**Hand-over after the visit: pneumatic lever clamp for machining fixtures**

The customer is a small maker of workholding parts who sells through tool dealers. They want an air-powered lever clamp whose arm swings down in one upright plane onto the work, then up so that the part lifts straight out. The dealers' buyers will bolt it to fixture plates they already own. Expect 1,500 a year.

**Performance**
- 22 kgf at the arm tip at 0.6 MPa, before friction, arm level.
- It must still press when castings are 2 mm high or low.
- The arm opens at least 70° from level.
- Air 0.1 to 1 MPa, proof 1.5 MPa, piston speed up to 500 mm/s. A 5/2 valve on the fixture keeps the pressure on.
- One million cycles among chips and cutting oil. Dealers must be able to change seals with hand tools, using seals of standard size.

**Fits**
- Four M6 screws from below, on a 34 mm square.
- M8 thread for the user's pressure screw, 55 mm from the square's centre.
- Two G1/8 ports on the back, sealing to ISO 16030.
- Magnetic switches of two kinds: 4 mm round, and a rail type for a slot with a 6 mm mouth, 7.2 mm behind the lips and 4 mm deep.

**Limits**
- Clamps stand side by side at 55 mm pitch. The housing is at most 60 mm front to back, without fittings.
- At most 160 mm high when open.
- At most 600 g, since pallets carry many.

**Money**
- Works cost €60 at most, with €6,000 for all special tooling.

They saw, turn, mill, grind, hone and assemble in house. Local suppliers cast, forge, mould rubber and plastics, extrude, stamp, cut sheet, weld, harden and coat metal.

---

**What the clamp has to carry**

The rating is 22 kgf, or 216 N, at 0.6 MPa. At 1 MPa every force is 1/0.6 times as large, so I size the pieces there and check the pressure vessel at 1.5 MPa. The work also drags sideways on the tip. With a friction coefficient of 0.2, that is 0.2 × 360 = 72 N.

**Bore and lever, settled by the hole square**

The tip lies 55 mm from the rod, so bore and lever ratio are one choice.

- A 25 mm bore pushes 295 N at 0.6 MPa. It needs the arm's pivot 23.3 mm from the rod, well in front of the mounting holes at 17 mm.
- A 40 mm bore leaves 1 mm between bore and M6 threads (24.0 − 3 − 20), with no room for a cover seat.
- A 32 mm bore pushes 804 mm² × 0.6 = 483 N. Levers of 17 and 38 mm turn that into 216 N.

I take 32 mm. The 17 mm lever also puts the pivot over the two front holes, so their upper ends can hold the bracket directly under its load.

**Letting the pivot move**

The rod moves straight while the arm turns. With a fixed pivot, the arm's tail pin would slide 17 × (1 − cos 80°) = 14 mm along a slot across the rod's head, on line contact. I hang the arm on two links instead, and they take up the 14 mm by leaning. Every joint is then a round pin in a round hole.

Links of 23 mm lean 37.5° when open. Links of 17 mm would lean 56° and need more stroke. Longer ones add height.

An over-centre toggle would hold without air, but its force changes steeply with work height, and these castings vary by 2 mm. With the arm level the links stand upright, so clamping force puts no side load on the rod.

From level, 21.5 mm of stroke opens the arm to 80°. At 70° the nose would still overhang the body's front by about 6 mm; at 80° the bare arm stands behind it. Another 3.5 mm of stroke lies beyond level, worth 3.5 × 38/17 = 7.8 mm at the tip for low work. Total stroke is 25 mm.

**A body with slots along its whole length**

Switch slots, port rib and outline all run lengthwise, so the body is an aluminium 6063-T6 extrusion. Milling five slots in each block costs time on every piece, and a die-casting tool would exceed the tooling money. Steel would weigh nearly three times as much.

The section is 46 mm square. At 44 mm, the 9 mm counterbores would break through the 4 mm corner chamfers. The rib brings the port face to 29 mm from the axis. That leaves 12 mm to the cover seat for a port 10.4 mm deep; the plain wall has only 6 mm.

The bore is honed to 32.03 mm and hard anodised. Each 2.5 mm airway enters a 32.8 mm relief, which the piston seal passes without touching. A 20° ramp then squeezes the seal into the bore.

**Covers that open with pliers**

Each cover is turned from aluminium 6061-T6, seals with a 31 × 1.5 O-ring and sits under a DIN 472 circlip. Screwed covers would compete with the mounting holes for the corners. At proof pressure the end cover's circlip carries 908 mm² × 1.5 = 1,360 N. The 2 mm wall between cover seat and switch slot sees about 1.5 × 17/2 = 13 MPa.

From outside inward, the rod meets a wiper, a pressure lip and a composite bush. Chips meet the wiper first, and the bush runs in the cylinder's grease.

**Piston, rod and end stops**

The rod is 16 mm C45, ground and hard chromed. This leaves a shoulder round a 12 mm pilot. It costs a quarter of the return force, which only lifts the arm.

With the arm level, the 72 N drag acts 48.9 mm above the bush's middle; the piston's wear ring lies 16.4 mm below it. The bush therefore carries 72 × 65.3/16.4 = 287 N, or 2.2 MPa over 16 × 8 mm. The wear ring carries 215 N, or 2.7 MPa. On work 2 mm low, both loads grow by less than a tenth. Drag across the arm is worse: if the links take no twist, pin A sees 72 × 38/17 = 161 N and both loads are 2.2 times as large. The suppliers of bush and ring must confirm that.

A turned cup holds the switch magnet. One M6 bolt draws piston and cup onto the rod, and the cup's hub is 0.2 mm taller than the magnet, so the bolt never squeezes the ferrite.

A moulded nitrile ring at each end stops the piston. I estimate 0.7 mm of give at 1 MPa and full speed; metal meets after 1.2 mm. Four vents let air under a seated piston, which matters at 0.1 MPa.

**The open linkage at 1 MPa**

The links pull 804 + 360 = 1,164 N.

- Arm: drawn 5/8 in square C45 bar, 15.875 mm. It runs between links spaced by a 16 mm post without side milling. At the fork and underside notch, bending reaches about 50 MPa. A forging would need a die for a straight bar's job.
- Links: 582 N over (12 − 6) × 4.4 mm gives 22 MPa. They are laser-cut C45, drilled and reamed in one jig.
- Bracket: milled C45, nickel plated. Its 5 mm foot sees 582 × 9/50 = 105 MPa beside the post. The model has no fillet in that corner; it needs one, and its fatigue stress must then be worked out.
- Pins: hardened stainless 420, 5.97 mm in 6 mm reamed holes. Pressure is highest in the links: 582/(6 × 3.8) = 26 MPa between the holes' chamfers. I leave out bushes and rely on grease, whose wear life isn't shown yet.

**Putting it together and opening it again**

The end cover goes in from below. Piston and rod follow from above, then the rod cover and its circlip. The cylinder is leak-tested before the linkage goes on.

The bracket's spigots drop into the front counterbores and two M6 screws hold it. Each pin gets its far washer and circlip first, as a head to push against. Pins B and C end 14.6 mm from the middle, so a 4 mm key just passes them to the screws at 17 mm.

Before any seal change, the air trapped by the check valve named below must be let out by hand, or it can shoot a cover out. For the rod seal, arm and bracket then come off. The clamp itself has no wiring. Hoses go to the two rear ports: the lower one clamps and the upper one opens.

**Check against the brief**

- Force: met with the arm level, 216 N, with no margin. Allowing a tenth for friction leaves 194 N.
- Work 2 mm high or low: met; force changes by about 1% at the bare arm.
- Opening: met, 80°. A pressure screw standing more than about 5 mm below the arm still passes the body's front.
- Mounting, M8 reach, ports and switch slots: met. Four M6 on a 34 mm square; 17 + 38 = 55 mm; 15 mm port faces with 7.6 mm of full thread, where ISO 16030 asks for 7.4; slots of 6, 7.2 and 4 mm, and 4.2 mm round.
- Width and depth: met, 46 mm at 55 mm pitch and 52 of 60 mm. Open height: met, about 141 of 160 mm.
- Mass: met by the clamp alone. The pieces add up to about 510 g, though that misses my own aim of 456 g; the valves and pressure switch named below may add 90 g at most, and whether they keep to that must still be checked.
- Pressure range, proof, 500 mm/s and one million cycles: to be tested. At full speed the airway sees 0.5 × 804/4.9 = 82 m/s.
- Seal change with hand tools: met, with circlip pliers and a 4 mm key. Standard seal sizes: met for the O-rings, still to be confirmed with suppliers for the rod and piston seals.
- Cost and tooling: not costed, which must be done before release. The valves and pressure switch named below count towards the €60 too. The extrusion, drawn-bar arm, bar-turned covers and bought seals serve them. Only the extrusion die and cushion mould are shaped tools.

Besides the bracket's corner and the drag across the arm, two weak spots stay open. The pivots are open to chips and need grease; a million cycles among chips and cutting oil must show whether they also need bushes or shields. The wall is thin at the circlip grooves: 1.15 mm to a switch slot and about 0.85 mm to the edge of a port's floor. The stress there under the circlip's load and 1.5 MPa has still to be calculated. 
Two others I can't accept, because they can hurt someone. The second has its remedy below; the clamp can't be released until the first has one too. Both remedies add cost and mass.

- The grip goes when the air goes, and a casting could then fly from under the cutter. A pilot-operated check valve with a hand vent must trap the clamping air, and a pressure switch must stop the machine if that air is lost. This need is missed, and the model below has none of these pieces. Valve and switch must both reach the air under the piston, where the lower port is the only way in. A tee or a further port has still to be worked out, and so has how long the trapped air grips while the cutter runs down.
- At 500 mm/s the tip lands at about 1.1 m/s, and even a slow arm crushes fingers. Each clamp is therefore sold with a one-way throttle in the box, which the model below leaves out. It goes on the upper port and holds back the air that leaves as the arm closes. The instructions let the clamp close only by two-hand control or behind the machine's shut guard.

design.py (build123d, millimetres) builds the pieces and their assembly, and ends with product, the parts list, where each made piece names the folder of its shop programs. Its other words: bodies: what moves as one, the first standing still; joins: how the copies of a body hold; joints: a tree, each at 0 in the pose drawn; flexible: thin and springy; stops: copies that meet at the end of a range; loops: pins that close a linkage; order: each copy with the way it comes from, and how far; show: about six seconds of the product at work; stands: false if it is held, hung or bolted down; mounted: what a wall, door or bench holds; yearly: how many are made in a year; spec: the ratings, loads, sizes and flows of such a product; drives: what moves each axis; tools: tool points with their payload.

FILE: design.py
"""Pneumatic lever clamp: 32 mm bore, 25 mm stroke, magnet piston. The rod lifts the arm's tail, and the nose presses down."""
import math

from build123d import *


# Cylinder
BORE = 32
STROKE = 25
RESERVE = 3.5  # stroke left when the arm is level
WORKING_MPA, MOST_MPA, PROOF_MPA = 0.6, 1.0, 1.5
EFFICIENCY = 0.9  # of the seals and pivots
LEAD_IN = 0.3  # chamfer at the mouths of holes and the ends of spigots
RAMP_ANGLE = 20  # of each edge in the body that squeezes a seal on its way in

# Body: a length of extruded profile
BODY_W, BODY_H = 46, 59.5
CORNER, CORNER_R, DIE_R = 4, 1, 0.4  # chamfer of the long edges, its blend, least radius of the profile
RIB_X, RIB_ROOT_W, RIB_W = 29, 16.4, 15  # port rib on the back
RIB_STOCK = 0.5  # milled off the rib, which leaves the 15 mm sealing face of ISO 16030
SLOT_MOUTH, SLOT_LIP, SLOT_W, SLOT_DEPTH = 6, 1, 7.2, 4  # switch slots in three faces
ROUND_SLOT_D, ROUND_SLOT_MOUTH, ROUND_SLOT_X = 4.2, 3.2, 20.4  # C-slots for 4 mm round switches, beside the rib
HOLE_PITCH = 34  # mounting face: four M6 on a 34 mm square
MOUNT_THREAD, MOUNT_CORE, MOUNT_THREAD_DEPTH = 6, 5.1, 10
COUNTERBORE_D, COUNTERBORE_DEPTH = 9, 7
RECESS_D, RECESS_RAMP = 34, 0.4  # seat of a cover in each end, with a ramp at its mouth and another behind the circlip groove
RECESS_DEPTH = 8.4
RING_EDGE, RING_GROOVE_D, RING_GROOVE_W = 2.6, 35.7, 1.6  # edge and groove for a DIN 472 circlip 34 x 1.5
HONED_D = BORE + 0.03  # H8 once it is hard anodised
RELIEF_D, RELIEF_DEPTH = 32.8, 10.4  # wider than the piston seal, which passes the airway untouched
PORT_FROM_END, PORT_THREAD, PORT_PITCH, PORT_CORE = 9, 9.73, 0.907, 8.8  # ISO 228 G1/8
PORT_THREAD_DEPTH, PORT_DEPTH = 9, 10.4  # a bottoming tap leaves 7.6 of full thread; ISO 16030 asks for 7.4
AIRWAY_D = 2.5  # from each port into the relief

# Covers: a flange with an O-ring, a boss outside and a neck inside that holds the cushion
FLANGE_D = RECESS_D - 0.1  # the anodising of both pieces takes 0.035 of this play
FLANGE_H = RECESS_DEPTH - RING_EDGE - RING_GROOVE_W
GASKET_BORE, CORD = 31, 1.5  # O-ring
GASKET_GROOVE_D, GASKET_GROOVE_W, GASKET_LAND = 31.6, 2, 1.1  # 20% squeeze, between the ramp and the airway
BOSS_D, BOSS_H = 22.5, 3.9
NECK_D, END_NECK_H, BEAD_GROOVE_D, BEAD_GROOVE_W = 21, 1.8, 20, 0.9
POCKET_D, POCKET_DEPTH = 18, 6  # in the end cover
# From the outside in, the rod passes the wiper, the seal's pressure lip and then the bush, which runs in the cylinder's grease
WIPER_HOLE_D, WIPER_H = 17.7, 1.3
ROD_SEAL_OD, ROD_SEAL_H, ROD_SEAL_GROOVE_W, ROD_SEAL_LAND = 20.5, 2.7, 3, 0.8  # a land on each side of the groove
ROD_WAY_D = 16.3
BUSH_OD, BUSH_L, BUSH_OVERSIZE = 18, 8, 0.04  # wrapped bush, sold oversize for an H7 seat
# Cushions of 90 Shore A nitrile give 0.2 mm under the working pressure, and 0.7 when struck at 1 MPa and full speed
CUSHION_OD, CUSHION_ID, CUSHION_H, CUSHION_BEAD_H = 30, 21.6, 2, 0.8
VENTS, VENT_W, VENT_DEPTH = 4, 2.5, 0.8  # let air under a seated piston
CUSHION_TRAVEL = 1.2  # that a cushion may give before metal meets metal

# Piston: only its wear ring and its seal touch the bore; a well in each side clears the cover's neck
PISTON_D, PISTON_H, PISTON_LAND = BORE - 0.5, 8.5, 1
WEAR_RING_OD, WEAR_RING_ID, WEAR_RING_W, WEAR_GROOVE_W = BORE - 0.04, 29, 2.5, 2.6  # at the end furthest from the bush
PISTON_SEAL_ID, PISTON_SEAL_W, PISTON_GROOVE_W = 24, 2.6, 3
WELL_D = NECK_D + 0.6
MAGNET_OD, MAGNET_ID, MAGNET_H = 31, 25, 3
HUB_D, HUB_H = MAGNET_ID - 0.2, MAGNET_H + 0.2  # of the retainer: the bolt never squeezes the magnet
PILOT_D, PILOT_DEPTH = 12, 2.3
BOLT_D, BOLT_L, BOLT_HEAD_D, BOLT_HOLE = 6, 16, 13.44, 6.6  # ISO 10642 M6, tightened to 5 N m
BOLT_SEAL_BORE, BOLT_SEAL_CORD = 7, 1  # O-ring under the head
BOLT_SEAL_SEAT_D, BOLT_SEAL_SEAT_DEPTH = 8.8, 3.7  # a corner at the root of the countersink: 19% squeeze
SEAL_LIP = 0.25  # each lip of a sliding seal stands this far into what it seals on

# Linkage: pin A joins rod and arm, B arm and links, C links and bracket
PIN_D, PIN_PLAY = 6, 0.03
A_TO_B, B_TO_C, C_HEIGHT = 17, 23, 17
B_TO_TIP = 38  # to the pressure screw's thread
FOOT_H, POST_W, POST_T = 5, 16, 12
SPIGOT_D, SPIGOT_H = COUNTERBORE_D - 0.2, 1.5  # locate the bracket in two counterbores
SCREW_D, SCREW_L, SCREW_HOLE, SCREW_HEAD_D, SCREW_HEAD_H = 6, 20, 6.6, 10.5, 3.3  # ISO 7380 M6, tightened to 5 N m
LINK_W, LINK_T = 12, 4.4  # ground on both faces, which holds the pins' end play
ARM_BAR, ARM_BAR_R = 15.875, 0.5
ARM_L, ARM_TAIL, TAIL_CHAMFER = 70, 7, 3.5
NOSE_CHAMFER = 1  # on the nose's two upright edges
FORK_W, FORK_END = 6.2, 11
NOTCH_X, NOTCH_ANGLE, NOTCH_R = 8.5, 40, 3  # relief in the arm's underside, between the pins
TIP_THREAD, TIP_CORE = 8, 6.8  # M8 for a pressure screw
WASHER_OD, WASHER_T = 10, 0.5  # shim washer under each circlip
CLIP_T, CLIP_GROOVE_D, CLIP_GROOVE_W = 0.7, 5.7, 0.8  # DIN 471, 6 x 0.7
END_PLAY = 0.05  # beside each link and washer
PIN_END = 0.8  # beyond the groove: short, so that a 4 mm key passes it to the bracket screws

# Rod
ROD_D = 16
ROD_GROUND_D = ROD_D - 0.07  # f7 once it carries 20 um of chrome
HEAD_D, HEAD_CHAMFER, HEAD_CONE = 15, 0.8, 2  # the cone eases the rod seal on
TONGUE_T, TONGUE_BELOW, TONGUE_ABOVE = 6, 12, 8
ROD_PILOT_D, ROD_PILOT_L = PILOT_D - 0.05, 3.5
ROD_TAP_DEPTH, ROD_CORE, ROD_CORE_DEPTH = 13, 5, 16

# Heights in the covers, from the face that lies on the body's shoulder
COVER_TOP = FLANGE_H + BOSS_H
ROD_SEAL_HEEL = COVER_TOP - ROD_SEAL_LAND
BUSH_TOP = ROD_SEAL_HEEL - ROD_SEAL_GROOVE_W - ROD_SEAL_LAND
ROD_NECK_H = BUSH_L - BUSH_TOP

# Heights in the piston, from its underside
PISTON_STACK = BODY_H - 2 * (RECESS_DEPTH + CUSHION_H) - STROKE
RETAINER_H = PISTON_STACK - PISTON_H
PISTON_WELL = END_NECK_H - CUSHION_H + CUSHION_TRAVEL
RETAINER_WELL = ROD_NECK_H - CUSHION_H + CUSHION_TRAVEL
PISTON_GROOVE_Z = PISTON_H - PISTON_LAND - PISTON_GROOVE_W

# Heights with the arm level
PISTON_Z = RECESS_DEPTH + CUSHION_H + STROKE - RESERVE
ROD_Z = PISTON_Z + PISTON_STACK - RETAINER_WELL
ROD_COVER_Z = BODY_H - RECESS_DEPTH
C_Z = BODY_H + C_HEIGHT
A_Z = C_Z + B_TO_C
ROD_TO_A = A_Z - ROD_Z
CORNER_HOLES = [(x * HOLE_PITCH / 2, y * HOLE_PITCH / 2) for x in (-1, 1) for y in (-1, 1)]
PORT_HEIGHTS = (PORT_FROM_END, BODY_H - PORT_FROM_END)
ROD_PIN_GRIP = ARM_BAR / 2 + WASHER_T + END_PLAY  # from a pin's middle to its groove
LINK_PIN_GRIP = POST_W / 2 + END_PLAY + LINK_T + WASHER_T + END_PLAY
ON_BASE = (Align.CENTER, Align.CENTER, Align.MIN)
HANGING = (Align.CENTER, Align.CENTER, Align.MAX)


def turned(outline, mode=Mode.ADD):
    """Revolves a closed outline of (radius, z) about z, in the part being built."""
    with BuildSketch(Plane.XZ, mode=Mode.PRIVATE) as half:
        with BuildLine():
            Polyline(*outline, close=True)
        make_face()
    revolve(half.sketch, axis=Axis.Z, mode=mode)


def chamfered_hole(d, length, plane):
    """A through hole with a lead-in at both mouths, centred on the plane and square to it."""
    r, end = d / 2, length / 2
    with BuildSketch(Plane(plane.origin, x_dir=plane.x_dir, z_dir=-plane.y_dir), mode=Mode.PRIVATE) as half:
        Polygon((0, -end), (r + LEAD_IN, -end), (r, LEAD_IN - end), (r, end - LEAD_IN), (r + LEAD_IN, end), (0, end), align=None)
    revolve(half.sketch, axis=Axis(plane.origin, plane.z_dir), mode=Mode.SUBTRACT)


def ramp_length(rise):
    return rise / math.tan(math.radians(RAMP_ANGLE))


def body_profile():
    """The section as extruded."""
    half, undercut, rib = BODY_W / 2, (SLOT_W - SLOT_MOUTH) / 2, RIB_X + RIB_STOCK
    slot_side = [(1, SLOT_MOUTH / 2), (-SLOT_LIP, SLOT_MOUTH / 2), (-SLOT_LIP - undercut, SLOT_W / 2), (-SLOT_DEPTH, SLOT_W / 2)]
    round_slot_y = (RIB_ROOT_W + ROUND_SLOT_MOUTH) / 2
    with BuildSketch(mode=Mode.PRIVATE) as profile:
        Rectangle(BODY_W, BODY_W)
        chamfer(profile.vertices(), CORNER)
        fillet(profile.vertices(), CORNER_R)
        Polygon((half, -RIB_ROOT_W / 2), (rib, -RIB_W / 2), (rib, RIB_W / 2), (half, RIB_ROOT_W / 2), align=None)
        with PolarLocations(half, 3, start_angle=90, angular_range=270):
            Polygon(*slot_side, *[(x, -y) for x, y in reversed(slot_side)], align=None, mode=Mode.SUBTRACT)
        with Locations((ROUND_SLOT_X, round_slot_y), (ROUND_SLOT_X, -round_slot_y)):
            Circle(ROUND_SLOT_D / 2, mode=Mode.SUBTRACT)
            Rectangle(half - ROUND_SLOT_X, ROUND_SLOT_MOUTH, align=(Align.MIN, Align.CENTER), mode=Mode.SUBTRACT)
        fillet([v for v in profile.vertices() if min(abs(v.X), abs(v.Y)) < RIB_ROOT_W], DIE_R)
    return profile.sketch


def make_body():
    with BuildPart() as body:
        extrude(body_profile(), amount=BODY_H)
        split(bisect_by=Plane.YZ.offset(RIB_X), keep=Keep.BOTTOM)
        # Bore, with a circlip groove, a cover seat and a relief at each end
        r, relief, seat, groove = HONED_D / 2, RELIEF_D / 2, RECESS_D / 2, RING_GROOVE_D / 2
        behind, ramp = RING_EDGE + RING_GROOVE_W, ramp_length(RECESS_RAMP)
        end = [(0, 0), (seat + RECESS_RAMP, 0), (seat, ramp), (seat, RING_EDGE), (groove, RING_EDGE), (groove, behind),
               (seat + RECESS_RAMP, behind), (seat, behind + ramp), (seat, RECESS_DEPTH),
               (relief, RECESS_DEPTH), (relief, RELIEF_DEPTH), (r, RELIEF_DEPTH + ramp_length(relief - r))]
        turned(end + [(x, BODY_H - z) for x, z in reversed(end)], Mode.SUBTRACT)
        # Mounting holes, counterbored and tapped from both ends
        for face in (Plane.XY.offset(BODY_H), -Plane.XY):
            with Locations(face), Locations(*CORNER_HOLES):
                Hole(MOUNT_CORE / 2, BODY_H)
                CounterBoreHole(MOUNT_THREAD / 2, COUNTERBORE_D / 2, COUNTERBORE_DEPTH, COUNTERBORE_DEPTH + MOUNT_THREAD_DEPTH)
                Cone(COUNTERBORE_D / 2, COUNTERBORE_D / 2 + LEAD_IN, LEAD_IN, align=HANGING, mode=Mode.SUBTRACT)
        # Ports: the lower one clamps, the upper one opens
        with Locations(Plane.YZ.offset(RIB_X)), Locations(*[(0, z) for z in PORT_HEIGHTS]):
            Cylinder(PORT_THREAD / 2, PORT_THREAD_DEPTH, align=HANGING, mode=Mode.SUBTRACT)
            Cylinder(PORT_CORE / 2, PORT_DEPTH, align=HANGING, mode=Mode.SUBTRACT)
            Cylinder(AIRWAY_D / 2, RIB_X, align=HANGING, mode=Mode.SUBTRACT)
    return body.part


def cover_outside(neck_h):
    """(radius, z) round a cover's neck, flange and boss; z = 0 is the face that lies on the body's shoulder."""
    neck, bead, r, gasket, boss = NECK_D / 2, BEAD_GROOVE_D / 2, FLANGE_D / 2, GASKET_GROOVE_D / 2, BOSS_D / 2
    low, high = GASKET_LAND, GASKET_LAND + GASKET_GROOVE_W
    return [(0, -neck_h), (neck - LEAD_IN, -neck_h), (neck, LEAD_IN - neck_h), (neck, -BEAD_GROOVE_W), (bead, -BEAD_GROOVE_W), (bead, 0),
            (r - LEAD_IN, 0), (r, LEAD_IN), (r, low), (gasket, low), (gasket, high), (r, high), (r, FLANGE_H),
            (boss, FLANGE_H), (boss, COVER_TOP - LEAD_IN), (boss - LEAD_IN, COVER_TOP), (0, COVER_TOP)]


def make_rod_cover():
    with BuildPart() as cover:
        turned(cover_outside(ROD_NECK_H))
        Hole(ROD_WAY_D / 2)
        # Seat of the bush, which is pressed in from the inner side
        with Locations((0, 0, -ROD_NECK_H)):
            Cylinder(BUSH_OD / 2, BUSH_L, align=ON_BASE, mode=Mode.SUBTRACT)
            Cone(BUSH_OD / 2 + LEAD_IN, BUSH_OD / 2, LEAD_IN, align=ON_BASE, mode=Mode.SUBTRACT)
        # Groove of the rod seal, and the hole that its wiper stands in
        with Locations((0, 0, ROD_SEAL_HEEL)):
            Cylinder(ROD_SEAL_OD / 2, ROD_SEAL_GROOVE_W, align=HANGING, mode=Mode.SUBTRACT)
            Cylinder(WIPER_HOLE_D / 2, ROD_SEAL_LAND, align=ON_BASE, mode=Mode.SUBTRACT)
    return cover.part


def make_end_cover():
    with BuildPart() as cover:
        turned(cover_outside(END_NECK_H))
        with Locations((0, 0, -END_NECK_H)):
            Cylinder(POCKET_D / 2, POCKET_DEPTH, align=ON_BASE, mode=Mode.SUBTRACT)
    return cover.part


def make_cushion():
    with BuildPart() as cushion:
        Cylinder(CUSHION_OD / 2, CUSHION_H, align=ON_BASE)
        with Locations((0, 0, CUSHION_H)):
            CounterBoreHole(BEAD_GROOVE_D / 2, CUSHION_ID / 2, CUSHION_H - CUSHION_BEAD_H)  # the bead snaps into the neck's groove
            with PolarLocations((CUSHION_OD + CUSHION_ID) / 4, VENTS):
                Box(CUSHION_OD - BEAD_GROOVE_D, VENT_W, VENT_DEPTH, align=HANGING, mode=Mode.SUBTRACT)
    return cushion.part


def make_piston():
    with BuildPart() as piston:
        Cylinder(PISTON_D / 2, PISTON_H, align=ON_BASE)
        chamfer(piston.edges().filter_by(GeomType.CIRCLE), LEAD_IN)
        # Grooves of the wear ring and the seal
        for root, low, width in ((WEAR_RING_ID, PISTON_LAND, WEAR_GROOVE_W), (PISTON_SEAL_ID, PISTON_GROOVE_Z, PISTON_GROOVE_W)):
            turned([(root / 2, low), (BORE / 2, low), (BORE / 2, low + width), (root / 2, low + width)], Mode.SUBTRACT)
        with Locations((0, 0, PISTON_H)):
            CounterBoreHole(BOLT_HOLE / 2, PILOT_D / 2, PILOT_DEPTH)
            Cone(PILOT_D / 2, PILOT_D / 2 + LEAD_IN, LEAD_IN, align=HANGING, mode=Mode.SUBTRACT)
        Cylinder(WELL_D / 2, PISTON_WELL, align=ON_BASE, mode=Mode.SUBTRACT)
        Cone(WELL_D / 2 + LEAD_IN, WELL_D / 2, LEAD_IN, align=ON_BASE, mode=Mode.SUBTRACT)
        # Countersink for the bolt, with the O-ring's corner in it
        with Locations((0, 0, PISTON_WELL)):
            Cone(BOLT_HEAD_D / 2, BOLT_SEAL_SEAT_D / 2, (BOLT_HEAD_D - BOLT_SEAL_SEAT_D) / 2, align=ON_BASE, mode=Mode.SUBTRACT)
            Cylinder(BOLT_SEAL_SEAT_D / 2, BOLT_SEAL_SEAT_DEPTH, align=ON_BASE, mode=Mode.SUBTRACT)
    return piston.part


def make_magnet_retainer():
    """A cup: its floor is clamped between rod and piston, its hub carries the magnet and its flange meets the cushion."""
    hub, r, floor = HUB_D / 2, MAGNET_OD / 2, RETAINER_H - RETAINER_WELL
    with BuildPart() as retainer:
        turned([(0, 0), (hub - LEAD_IN, 0), (hub, LEAD_IN), (hub, HUB_H), (r, HUB_H), (r, RETAINER_H - LEAD_IN), (r - LEAD_IN, RETAINER_H), (0, RETAINER_H)])
        with Locations((0, 0, RETAINER_H)):
            CounterBoreHole(PILOT_D / 2, WELL_D / 2, RETAINER_WELL)
        for d, z in ((WELL_D, RETAINER_H), (PILOT_D, floor)):
            with Locations((0, 0, z)):
                Cone(d / 2, d / 2 + LEAD_IN, LEAD_IN, align=HANGING, mode=Mode.SUBTRACT)
    return retainer.part


def drill_point(d):
    """Length of a 118 degree drill's point."""
    return d / 2 / math.tan(math.radians(59))


def make_rod():
    """z = 0 is the shoulder that the piston is drawn against."""
    r, head, pilot = ROD_GROUND_D / 2, HEAD_D / 2, ROD_PILOT_D / 2
    shoulder, top, foot = ROD_TO_A - TONGUE_BELOW, ROD_TO_A + TONGUE_ABOVE, -ROD_PILOT_L
    with BuildPart() as rod:
        turned([(0, foot), (pilot - LEAD_IN, foot), (pilot, foot + LEAD_IN), (pilot, 0), (r, 0), (r, shoulder - HEAD_CONE),
                (head, shoulder), (head, top - HEAD_CHAMFER), (head - HEAD_CHAMFER, top), (0, top)])
        with Locations((0, (TONGUE_T + ROD_D) / 2, shoulder), (0, -(TONGUE_T + ROD_D) / 2, shoulder)):
            Box(ROD_D, ROD_D, top - shoulder, align=ON_BASE, mode=Mode.SUBTRACT)
        chamfered_hole(PIN_D, TONGUE_T, Plane.XZ.shift_origin((0, 0, ROD_TO_A)))
        turned([(0, foot), (BOLT_D / 2, foot), (BOLT_D / 2, foot + ROD_TAP_DEPTH), (ROD_CORE / 2, foot + ROD_TAP_DEPTH),
                (ROD_CORE / 2, foot + ROD_CORE_DEPTH), (0, foot + ROD_CORE_DEPTH + drill_point(ROD_CORE))], Mode.SUBTRACT)
    return rod.part


def make_bracket():
    """The origin lies on the body's top face, under pin C."""
    screws = [(0, -HOLE_PITCH / 2), (0, HOLE_PITCH / 2)]
    with BuildPart() as bracket:
        with BuildSketch() as foot:
            Rectangle(POST_T, BODY_W)
            chamfer(foot.vertices().group_by(Axis.X)[0], CORNER)
        extrude(amount=FOOT_H)
        with BuildSketch(Plane.XZ):
            Rectangle(POST_T, C_HEIGHT, align=(Align.CENTER, Align.MIN))
            with Locations((0, C_HEIGHT)):
                Circle(POST_T / 2)
        extrude(amount=POST_W / 2, both=True)
        with Locations(*screws):
            Cylinder(SPIGOT_D / 2, SPIGOT_H, align=HANGING)
        chamfer(bracket.edges().group_by(Axis.Z)[0], LEAD_IN)
        with Locations(*screws):
            Hole(SCREW_HOLE / 2)
        chamfered_hole(PIN_D, POST_W, Plane.XZ.shift_origin((0, 0, C_HEIGHT)))
    return bracket.part


def make_link():
    with BuildPart() as link:
        with BuildSketch():
            SlotCenterToCenter(B_TO_C, LINK_W)
        extrude(amount=LINK_T)
        for x in (-B_TO_C / 2, B_TO_C / 2):
            chamfered_hole(PIN_D, LINK_T, Plane((x, 0, LINK_T / 2)))
    return link.part


NOTCH_DEPTH = NOTCH_X * math.tan(math.radians(NOTCH_ANGLE))  # to the point where the flanks meet


def make_arm():
    """The origin is pin A; the nose points to -x."""
    half, nose = ARM_BAR / 2, ARM_TAIL - ARM_L
    with BuildPart() as arm:
        with BuildSketch(Plane.YZ.offset(nose)):
            RectangleRounded(ARM_BAR, ARM_BAR, ARM_BAR_R)
        extrude(amount=ARM_L)
        with BuildSketch(Plane.XZ) as cuts:
            Polygon((-2 * NOTCH_X, -half), (0, -half), (-NOTCH_X, NOTCH_DEPTH - half), align=None)
            fillet(cuts.vertices().sort_by(Axis.Y)[-1], NOTCH_R)
            with Locations((ARM_TAIL, half), (ARM_TAIL, -half)):
                RegularPolygon(TAIL_CHAMFER, 4)
        extrude(amount=half, both=True, mode=Mode.SUBTRACT)
        with BuildSketch(), Locations((nose, half), (nose, -half)):
            RegularPolygon(NOSE_CHAMFER, 4)
        extrude(amount=half, both=True, mode=Mode.SUBTRACT)
        with Locations((-FORK_END, 0, 0)):
            Box(FORK_END + ARM_TAIL, FORK_W, ARM_BAR, align=(Align.MIN, Align.CENTER, Align.CENTER), mode=Mode.SUBTRACT)
        for x in (0, -A_TO_B):
            chamfered_hole(PIN_D, ARM_BAR, Plane.XZ.shift_origin((x, 0, 0)))
        with Locations((-A_TO_B - B_TO_TIP, 0, 0)):
            Hole(TIP_THREAD / 2)
    return arm.part


def grooved_pin(grip):
    with BuildPart() as pin:
        Cylinder((PIN_D - PIN_PLAY) / 2, 2 * (grip + CLIP_GROOVE_W + PIN_END))
        chamfer(pin.edges().filter_by(GeomType.CIRCLE), LEAD_IN)
        with BuildSketch(Plane.XZ):
            with Locations(*[((CLIP_GROOVE_D + PIN_D) / 2, side * (grip + CLIP_GROOVE_W / 2)) for side in (-1, 1)]):
                Rectangle(PIN_D, CLIP_GROOVE_W)
        revolve(axis=Axis.Z, mode=Mode.SUBTRACT)
    return pin.part


def make_rod_pin():
    return grooved_pin(ROD_PIN_GRIP)


def make_link_pin():
    return grooved_pin(LINK_PIN_GRIP)


# Bought parts
RING_T, RING_LUG, RING_B, RING_HOLE, RING_GAP = 1.5, 5.4, 3.3, 2.5, 6.5  # DIN 472, 34 x 1.5
CLIP_LUG, CLIP_B, CLIP_HOLE, CLIP_LUG_W, CLIP_GAP = 2.7, 1.3, 1.2, 2.4, 1.5  # DIN 471, 6 x 0.7
SCARF_GAP, SCARF_ANGLE = 1, 45  # the cut that lets the wear ring open
KEY_AF, KEY_DEPTH, SCREW_RIM, SCREW_CROWN_D = 4, 2.1, 0.5, 5  # hexagon socket and dome of the M6 screws


def make_cover_circlip():
    outer = RING_GROOVE_D / 2
    reach, across = outer - RING_LUG + RING_HOLE, RING_GAP / 2 + RING_HOLE
    turn = math.asin(across / reach)
    with BuildPart() as ring:
        with BuildSketch() as flat:
            Circle(outer + RING_B)
            with Locations((0, -0.2 * RING_B)):
                Circle(outer - 0.8 * RING_B, mode=Mode.SUBTRACT)  # off centre: the ring thins towards its lugs
            with Locations(Location((0, 0, 0), (0, 0, math.degrees(turn)))), Locations((-RING_GAP / 4, -outer)):
                Rectangle(2 * RING_HOLE + RING_GAP / 2, 2 * RING_LUG)
            mirror(about=Plane.YZ)
            Circle(outer, mode=Mode.INTERSECT)
            Rectangle(RING_GAP, 2 * outer, align=(Align.CENTER, Align.MAX), mode=Mode.SUBTRACT)
            fillet(flat.vertices(), 0.2 * RING_B)
            with Locations(*[(side * across, -reach * math.cos(turn)) for side in (-1, 1)]):
                Circle(RING_HOLE / 2, mode=Mode.SUBTRACT)
        extrude(amount=RING_T)
    return ring.part


def make_pin_circlip():
    inner, across = CLIP_GROOVE_D / 2, (CLIP_GAP + CLIP_LUG_W) / 2
    down = math.sqrt((inner + CLIP_LUG - CLIP_HOLE) ** 2 - across**2)
    with BuildPart() as ring:
        with BuildSketch():
            with Locations((0, 0.2 * CLIP_B)):
                Circle(inner + 0.8 * CLIP_B)
            with Locations((-across, -down), (across, -down)):
                Circle(CLIP_LUG_W / 2)
                Rectangle(CLIP_LUG_W, down / 2, align=(Align.CENTER, Align.MIN))
                Circle(CLIP_HOLE / 2, mode=Mode.SUBTRACT)
            Circle(inner, mode=Mode.SUBTRACT)
            Rectangle(CLIP_GAP, 2 * PIN_D, align=(Align.CENTER, Align.MAX), mode=Mode.SUBTRACT)
        extrude(amount=CLIP_T)
    return ring.part


def plain_ring(outer, inner, height):
    with BuildPart() as ring:
        Cylinder(outer / 2, height, align=ON_BASE)
        Hole(inner / 2)
    return ring.part


def make_washer():
    return plain_ring(WASHER_OD, PIN_D + 0.06, WASHER_T)


def make_magnet():
    return plain_ring(MAGNET_OD, MAGNET_ID, MAGNET_H)


def make_wear_ring():
    with BuildPart() as ring:
        Cylinder(WEAR_RING_OD / 2, WEAR_RING_W)
        Hole(WEAR_RING_ID / 2)
        with Locations((0, WEAR_RING_OD / 2)):
            Box(SCARF_GAP, WEAR_RING_ID / 2, 3 * WEAR_RING_W, rotation=(0, SCARF_ANGLE, 0), mode=Mode.SUBTRACT)
    return ring.part


def make_rod_bush():
    with BuildPart() as bush:
        Cylinder((BUSH_OD + BUSH_OVERSIZE) / 2, BUSH_L, align=ON_BASE)
        Hole(ROD_D / 2)
        chamfer(bush.edges().filter_by(GeomType.CIRCLE), 0.2)
    return bush.part


def o_ring(bore, cord):
    with BuildPart() as ring:
        Torus((bore + cord) / 2, cord / 2)
    return ring.part


def make_cover_seal():
    return o_ring(GASKET_BORE, CORD)


def make_bolt_seal():
    return o_ring(BOLT_SEAL_BORE, BOLT_SEAL_CORD)


def make_rod_seal():
    """A U-cup with a wiper: the heel at z = 0, the cup's lips down, towards the pressure, and the wiper up."""
    r, w, h, hole = ROD_D / 2, (ROD_SEAL_OD - ROD_D) / 2, ROD_SEAL_H, WIPER_HOLE_D / 2
    cup = [(r + 0.1 * w, 0), (r + 0.1 * w, -0.35 * h), (r - SEAL_LIP, -0.85 * h), (r + 0.1 * w, -h), (r + 0.25 * w, -h), (r + 0.5 * w, -0.5 * h),
           (r + 0.75 * w, -h), (r + 0.9 * w, -h), (r + w + SEAL_LIP, -0.85 * h), (r + 0.95 * w, -0.35 * h), (r + 0.95 * w, 0)]
    wiper = [(hole, 0), (hole, ROD_SEAL_LAND), (r + 0.1 * w, WIPER_H), (r - SEAL_LIP, WIPER_H)]
    with BuildPart() as seal:
        turned(cup + wiper)
    return seal.part


def make_piston_seal():
    """A waisted ring that seals both ways."""
    inner, outer, half = PISTON_SEAL_ID / 2 - SEAL_LIP, BORE / 2 + SEAL_LIP, PISTON_SEAL_W / 2
    with BuildPart() as seal:
        with BuildSketch(Plane.XZ) as section:
            with Locations(((inner + outer) / 2, 0)):
                RectangleRounded(outer - inner, PISTON_SEAL_W, 0.6 * half)
                with Locations((0, 1.3 * half), (0, -1.3 * half)):
                    Circle(0.7 * half, mode=Mode.SUBTRACT)
        revolve(section.sketch, axis=Axis.Z)
    return seal.part


def hexagon_socket(top):
    with BuildSketch(Plane.XY.offset(top), mode=Mode.PRIVATE) as socket:
        RegularPolygon(KEY_AF / 2, 6, major_radius=False)
    extrude(socket.sketch, amount=-KEY_DEPTH, mode=Mode.SUBTRACT)


def make_bracket_screw():
    with BuildPart() as screw:
        with BuildSketch(Plane.XZ):
            with BuildLine():
                Polyline((SCREW_CROWN_D / 2, SCREW_HEAD_H), (0, SCREW_HEAD_H), (0, -SCREW_L), (SCREW_D / 2 - 0.6, -SCREW_L), (SCREW_D / 2, 0.6 - SCREW_L),
                         (SCREW_D / 2, 0), (SCREW_HEAD_D / 2, 0), (SCREW_HEAD_D / 2, SCREW_RIM))
                RadiusArc((SCREW_HEAD_D / 2, SCREW_RIM), (SCREW_CROWN_D / 2, SCREW_HEAD_H), -SCREW_D)
            make_face()
        revolve(axis=Axis.Z)
        hexagon_socket(SCREW_HEAD_H)
    return screw.part


def make_piston_bolt():
    with BuildPart() as bolt:
        turned([(0, 0), (0, -BOLT_L), (BOLT_D / 2 - 0.6, -BOLT_L), (BOLT_D / 2, 0.6 - BOLT_L), (BOLT_D / 2, (BOLT_D - BOLT_HEAD_D) / 2), (BOLT_HEAD_D / 2, 0)])
        hexagon_socket(0)
    return bolt.part


def linkage(rise):
    """Degrees that the arm stands above level and that the links lean to the rod, with the rod so far above its drawn place."""
    up = B_TO_C + rise
    span = math.hypot(A_TO_B, up)
    at_a = math.acos((A_TO_B**2 + span**2 - B_TO_C**2) / (2 * A_TO_B * span))
    arm = at_a - math.atan2(up, A_TO_B)
    return math.degrees(arm), math.degrees(math.asin(A_TO_B * (1 - math.cos(arm)) / B_TO_C))


OPEN = RESERVE - STROKE
ARM_OPEN, LINK_OPEN = linkage(OPEN)
ARM_DOWN = linkage(RESERVE)[0]
PIN_A, PIN_B, PIN_C = (0, 0, A_Z), (-A_TO_B, 0, A_Z), (-A_TO_B, 0, C_Z)
TIP = (-A_TO_B - B_TO_TIP, 0, A_Z - ARM_BAR / 2)
PISTON_AREA = math.pi * BORE**2 / 4
LEVER = A_TO_B / B_TO_TIP
PINS = [(PIN_A, ROD_PIN_GRIP, -150), (PIN_B, LINK_PIN_GRIP, -60), (PIN_C, LINK_PIN_GRIP, -60)]  # place, grip, turn of the circlips
RING_TURN = 28  # of the upper cover circlip's gap, from -y
BOLT_SEAL_Z = PISTON_WELL + BOLT_SEAL_SEAT_DEPTH - (BOLT_SEAL_SEAT_D - BOLT_SEAL_BORE - BOLT_SEAL_CORD) / 2


def on_pin(at, side, out, turn=0):
    """A place on a pin's axis, so far out from the middle on that side, with z pointing outward."""
    return Pos(at[0], side * out, at[2]) * Rot(-side * 90, 0, 0) * Rot(0, 0, turn if side < 0 else 180 - turn)


if __name__ == "__main__":
    flipped = Rot(180, 0, 0)
    cushion, cover_seal, cover_circlip, link, link_pin = make_cushion(), make_cover_seal(), make_cover_circlip(), make_link(), make_link_pin()
    screw, washer, pin_circlip = make_bracket_screw(), make_washer(), make_pin_circlip()
    assembly = Compound(children=[
        Pos(0, 0, 0) * make_body(),  # Body-1
        Pos(0, 0, RECESS_DEPTH) * flipped * make_end_cover(),  # End cover-1
        Pos(0, 0, ROD_COVER_Z) * make_rod_cover(),  # Rod cover-1
        Pos(0, 0, RECESS_DEPTH - GASKET_LAND - GASKET_GROOVE_W / 2) * cover_seal,  # Cover seal-1
        Pos(0, 0, ROD_COVER_Z + GASKET_LAND + GASKET_GROOVE_W / 2) * cover_seal,  # Cover seal-2
        Pos(0, 0, RECESS_DEPTH - FLANGE_H) * flipped * cover_circlip,  # Cover circlip-1
        Pos(0, 0, ROD_COVER_Z + FLANGE_H) * Rot(0, 0, RING_TURN) * cover_circlip,  # Cover circlip-2
        Pos(0, 0, RECESS_DEPTH) * cushion,  # Cushion-1
        Pos(0, 0, ROD_COVER_Z) * flipped * cushion,  # Cushion-2
        Pos(0, 0, ROD_COVER_Z - ROD_NECK_H) * make_rod_bush(),  # Rod bush-1
        Pos(0, 0, ROD_COVER_Z + ROD_SEAL_HEEL) * make_rod_seal(),  # Rod seal-1
        Pos(0, 0, ROD_Z) * make_rod(),  # Rod-1
        Pos(0, 0, PISTON_Z) * make_piston(),  # Piston-1
        Pos(0, 0, PISTON_Z + PISTON_LAND + WEAR_GROOVE_W / 2) * make_wear_ring(),  # Wear ring-1
        Pos(0, 0, PISTON_Z + PISTON_GROOVE_Z + PISTON_GROOVE_W / 2) * make_piston_seal(),  # Piston seal-1
        Pos(0, 0, PISTON_Z + PISTON_H) * make_magnet(),  # Magnet-1
        Pos(0, 0, PISTON_Z + PISTON_H) * make_magnet_retainer(),  # Magnet retainer-1
        Pos(0, 0, PISTON_Z + BOLT_SEAL_Z) * make_bolt_seal(),  # Bolt seal-1
        Pos(0, 0, PISTON_Z + PISTON_WELL) * flipped * make_piston_bolt(),  # Piston bolt-1
        Pos(-A_TO_B, 0, BODY_H) * make_bracket(),  # Bracket-1
        *[Pos(x, y, BODY_H + FOOT_H) * screw for x, y in CORNER_HOLES if x < 0],  # Bracket screw
        Pos(PIN_A) * make_arm(),  # Arm-1
        *[on_pin((-A_TO_B, 0, C_Z + B_TO_C / 2), side, POST_W / 2 + END_PLAY, 90) * link for side in (-1, 1)],  # Link
        on_pin(PIN_A, -1, 0) * make_rod_pin(),  # Rod pin-1
        *[on_pin(at, -1, 0) * link_pin for at in (PIN_B, PIN_C)],  # Link pin
        *[on_pin(at, side, grip - END_PLAY - WASHER_T) * washer for at, grip, _ in PINS for side in (-1, 1)],  # Washer
        *[on_pin(at, side, grip, turn) * pin_circlip for at, grip, turn in PINS for side in (-1, 1)],  # Pin circlip
    ])

UP, DOWN, NEAR, FAR = [0, 0, 1], [0, 0, -1], [0, -1, 0], [0, 1, 0]
BLACK_STEEL, NITRILE = "blackened steel", {"material": "rubber NBR", "finish": "black rubber"}

product = {
    "name": "Pneumatic lever clamp cylinder, 32 mm bore",
    "yearly": 1500,
    "pieces": {
        "Body": {"folder": "body", "material": "aluminium 6063-T6", "finish": "#8e8f91 anodised aluminium"},
        "End cover": {"folder": "end_cover", "material": "aluminium 6061-T6", "finish": "anodised aluminium"},
        "Rod cover": {"folder": "rod_cover", "material": "aluminium 6061-T6", "finish": "anodised aluminium"},
        "Cushion": {"folder": "cushion", **NITRILE},  # 90 Shore A
        "Piston": {"folder": "piston", "material": "aluminium 6061-T6", "finish": "aluminium"},
        "Magnet retainer": {"folder": "magnet_retainer", "material": "aluminium 6061-T6", "finish": "aluminium"},
        "Rod": {"folder": "rod", "material": "steel C45", "finish": "chrome"},
        "Bracket": {"folder": "bracket", "material": "steel C45", "finish": "#737476 nickel-plated steel"},
        "Arm": {"folder": "arm", "material": "steel C45", "finish": BLACK_STEEL},
        "Link": {"folder": "link", "material": "steel C45", "finish": BLACK_STEEL},
        "Rod pin": {"folder": "rod_pin", "material": "stainless steel 420", "finish": "#48484a steel"},
        "Link pin": {"folder": "link_pin", "material": "stainless steel 420", "finish": "#48484a steel"},
        "Cover seal": {"bought": f"ORING {GASKET_BORE}x{CORD}", **NITRILE},
        "Bolt seal": {"bought": f"ORING {BOLT_SEAL_BORE}x{BOLT_SEAL_CORD}", **NITRILE},
        "Rod seal": {"bought": "pneumatic rod seal with wiper lip 16 x 20.5 x 4, NBR u-cup, 16 bar", **NITRILE, "grams": 0.4},
        "Piston seal": {"bought": "pneumatic piston seal 32 x 24 x 2.6, NBR, double-acting, 16 bar", **NITRILE, "grams": 1},
        "Wear ring": {"bought": "piston wear ring 32 x 29 x 2.5, acetal, scarf-cut", "material": "acetal (POM)", "finish": "white plastic", "grams": 0.5, "flexible": True},
        "Rod bush": {"bought": "wrapped composite bush 16 x 18 x 8", "material": "mild steel strip with sintered bronze and PTFE lining", "finish": "dark grey steel", "grams": 3.2},
        "Magnet": {"bought": "plastic-bonded ferrite ring magnet 31 x 25 x 3 for cylinder switches, magnetised along", "material": "ferrite", "finish": "dark brown plastic", "grams": 2.8},
        "Cover circlip": {"bought": "bore circlip DIN 472 34 x 1.5, groove 35.7 x 1.6", "material": "spring steel", "finish": "blackened spring steel", "grams": 3.1, "flexible": True},
        "Pin circlip": {"bought": "shaft circlip DIN 471 6 x 0.7, groove 5.7 x 0.8", "material": "spring steel", "finish": "blackened spring steel", "grams": 0.143, "flexible": True},
        "Washer": {"bought": "shim washer 6 x 10 x 0.5, steel", "material": "steel strip, cold rolled", "finish": BLACK_STEEL, "grams": 0.2},
        "Piston bolt": {"bought": f"ISO10642 M{BOLT_D}x{BOLT_L}", "finish": BLACK_STEEL},
        "Bracket screw": {"bought": f"ISO7380 M{SCREW_D}x{SCREW_L}", "finish": "zinc steel"},
    },
    "bodies": {
        "cylinder": ["Body-1"],
        "rod": ["Rod-1", "Piston-1", "Wear ring-1", "Piston seal-1", "Magnet-1", "Magnet retainer-1", "Bolt seal-1", "Piston bolt-1"],
        "arm": ["Arm-1", "Rod pin-1", "Washer-1", "Washer-2", "Pin circlip-1", "Pin circlip-2"],
        "links": ["Link-1", "Link-2", "Link pin-1", "Link pin-2", *[f"{name}-{k}" for name in ("Washer", "Pin circlip") for k in range(3, 7)]],
    },
    "joins": [["Rod bush-1", "Rod cover-1", "press"], ["Cushion-1", "End cover-1", "snap"], ["Cushion-2", "Rod cover-1", "snap"],
              ["Cover circlip-1", "Body-1", "snap"], ["Cover circlip-2", "Body-1", "snap"], ["Wear ring-1", "Piston-1", "snap"],
              ["Piston bolt-1", "Rod-1", "glue"], ["Bracket screw-1", "Body-1", "glue"], ["Bracket screw-2", "Body-1", "glue"]],  # medium-strength threadlocker
    "joints": [
        {"name": "stroke", "type": "slide", "on": "cylinder", "moves": "rod", "at": [0, 0, BODY_H], "axis": UP, "range": [OPEN, RESERVE]},
        {"name": "arm", "type": "hinge", "on": "rod", "moves": "arm", "at": PIN_A, "axis": FAR, "range": [ARM_DOWN, ARM_OPEN]},
        {"name": "links", "type": "hinge", "on": "cylinder", "moves": "links", "at": PIN_C, "axis": FAR, "range": [0, LINK_OPEN]},
    ],
    "loops": [{"between": ["arm", "links"], "at": PIN_B, "axis": FAR}],
    # The stroke is measured to where the piston first touches each cushion
    "stops": [{"joint": "stroke", "at": OPEN, "between": ["Piston-1", "Cushion-1"]},
              {"joint": "stroke", "at": RESERVE, "between": ["Magnet retainer-1", "Cushion-2"]}],
    # The only supply is air at 0.1 to 1 MPa from the fixture's 5/2 valve, through the two G1/8 ports; there are no cables.
    # Rated and peak are the push at 0.6 and 1 MPa, before friction; the pull is three quarters of each
    "drives": [{"joint": "stroke", "by": ["Body-1", "Piston-1"], "rated": round(PISTON_AREA * WORKING_MPA), "peak": round(PISTON_AREA * MOST_MPA), "speed": 500, "brake": False}],
    "tools": [{"on": "Arm-1", "at": TIP, "payload_kg": round(PISTON_AREA * WORKING_MPA * LEVER / 9.81)}],
    "stands": False,  # it is bolted to a fixture from below
    "mounted": ["Body-1"],
    "order": [
        {"group": "end cover", "steps": [
            {"put": ["End cover-1"]},
            {"put": ["Cover seal-1"], "from": UP, "travel": 10},
            {"put": ["Cushion-1"], "from": UP, "travel": 10}]},
        {"group": "rod cover", "steps": [
            {"put": ["Rod cover-1"]},
            {"put": ["Rod bush-1"], "from": DOWN, "travel": 12},
            {"put": ["Rod seal-1"], "from": UP, "travel": 10},
            {"put": ["Cover seal-2"], "from": DOWN, "travel": 12},
            {"put": ["Cushion-2"], "from": DOWN, "travel": 10}]},
        {"group": "piston", "steps": [
            {"put": ["Piston-1"]},
            {"put": ["Piston seal-1"], "from": UP, "travel": 10},
            {"put": ["Wear ring-1"], "from": DOWN, "travel": 10}]},
        {"group": "rod", "steps": [
            {"put": ["Rod-1"]},
            {"put": ["Magnet retainer-1"], "from": DOWN, "travel": 12},
            {"put": ["Magnet-1"], "from": DOWN, "travel": 10},
            {"put": ["@piston"], "from": DOWN, "travel": 10},
            {"put": ["Bolt seal-1"], "from": DOWN, "travel": 10},
            {"put": ["Piston bolt-1"], "from": DOWN, "travel": 25}]},
        # Each pin gets its far circlip and washer first: they are the head that it is pushed home against
        *[{"group": name, "steps": [
            {"put": [pin]},
            {"put": [f"Pin circlip-{k}"], "from": FAR, "travel": 10},
            {"put": [f"Washer-{k}"], "from": NEAR, "travel": 35}]}
          for name, pin, k in (("pin A", "Rod pin-1", 2), ("pin B", "Link pin-1", 4), ("pin C", "Link pin-2", 6))],
        {"put": ["Body-1"]},
        {"put": ["@end cover"], "from": DOWN, "travel": 15},
        {"put": ["Cover circlip-1"], "from": DOWN, "travel": 10},
        {"put": ["@rod"], "from": UP, "travel": 35},
        {"put": ["@rod cover"], "from": UP, "travel": 65},
        {"put": ["Cover circlip-2"], "from": UP, "travel": 55},
        {"put": ["Bracket-1"], "from": UP, "travel": 55},
        {"put": ["Bracket screw-1", "Bracket screw-2"], "from": UP, "travel": 25},
        {"put": ["Arm-1"], "from": UP, "travel": 20},
        {"put": ["@pin A"], "from": FAR, "travel": 30},
        {"put": ["Washer-1"], "from": NEAR, "travel": 20},
        {"put": ["Pin circlip-1"], "from": NEAR, "travel": 20},
        {"put": ["Link-2"], "from": FAR, "travel": 20},
        {"put": ["@pin C"], "from": FAR, "travel": 40},
        {"put": ["@pin B"], "from": FAR, "travel": 40},
        # One hand backs the far ends of both pins while the other fits the near side
        {"put": ["Link-1"], "from": NEAR, "travel": 20},
        {"put": ["Washer-3", "Washer-5"], "from": NEAR, "travel": 20},
        {"put": ["Pin circlip-3", "Pin circlip-5"], "from": NEAR, "travel": 20},
    ],
    "show": [
        {"move": {"stroke": OPEN}, "seconds": 1.2},
        {"move": {"stroke": 0}, "seconds": 1.2},
        {"move": {"stroke": OPEN}, "seconds": 1.2},
        {"move": {"stroke": RESERVE}, "seconds": 1.4},
        {"move": {"stroke": 0}, "seconds": 1},
    ],
    "spec": {
        "size": [RIB_X + ARM_L - ARM_TAIL, BODY_W, A_Z + TONGUE_ABOVE],
        "grams": 456,
        "mates": [["Body-1", "G1/8"], ["Body-1", f"holes {HOLE_PITCH}"], ["Arm-1", f"M{TIP_THREAD}"]],
        "loads": [{"on": "Arm-1", "newtons": round(PISTON_AREA * MOST_MPA * LEVER), "way": UP, "at": TIP},
                  {"in": "Body-1", "bar": 10 * PROOF_MPA}],
        "work": [{"drive": "stroke", "by": "fluid", "out": "arm", "travel": round(ARM_OPEN - ARM_DOWN),
                  "newtons": round(EFFICIENCY * PISTON_AREA * WORKING_MPA * A_TO_B), "rated": round(PISTON_AREA * WORKING_MPA)}],
        # Each flow ends in its side of the cylinder and leaves by the port that it came in by
        "flows": [{"of": "air", "bar": 10 * MOST_MPA, "in": [RIB_X - 1, 0, PORT_HEIGHTS[0]], "out": [0, 0, PISTON_Z - 5], "bore": AIRWAY_D},
                  {"of": "air", "bar": 10 * MOST_MPA, "in": [RIB_X - 1, 0, PORT_HEIGHTS[1]], "out": [-13, 0, PISTON_Z + PISTON_STACK + RESERVE / 2], "bore": AIRWAY_D}],
    },
}
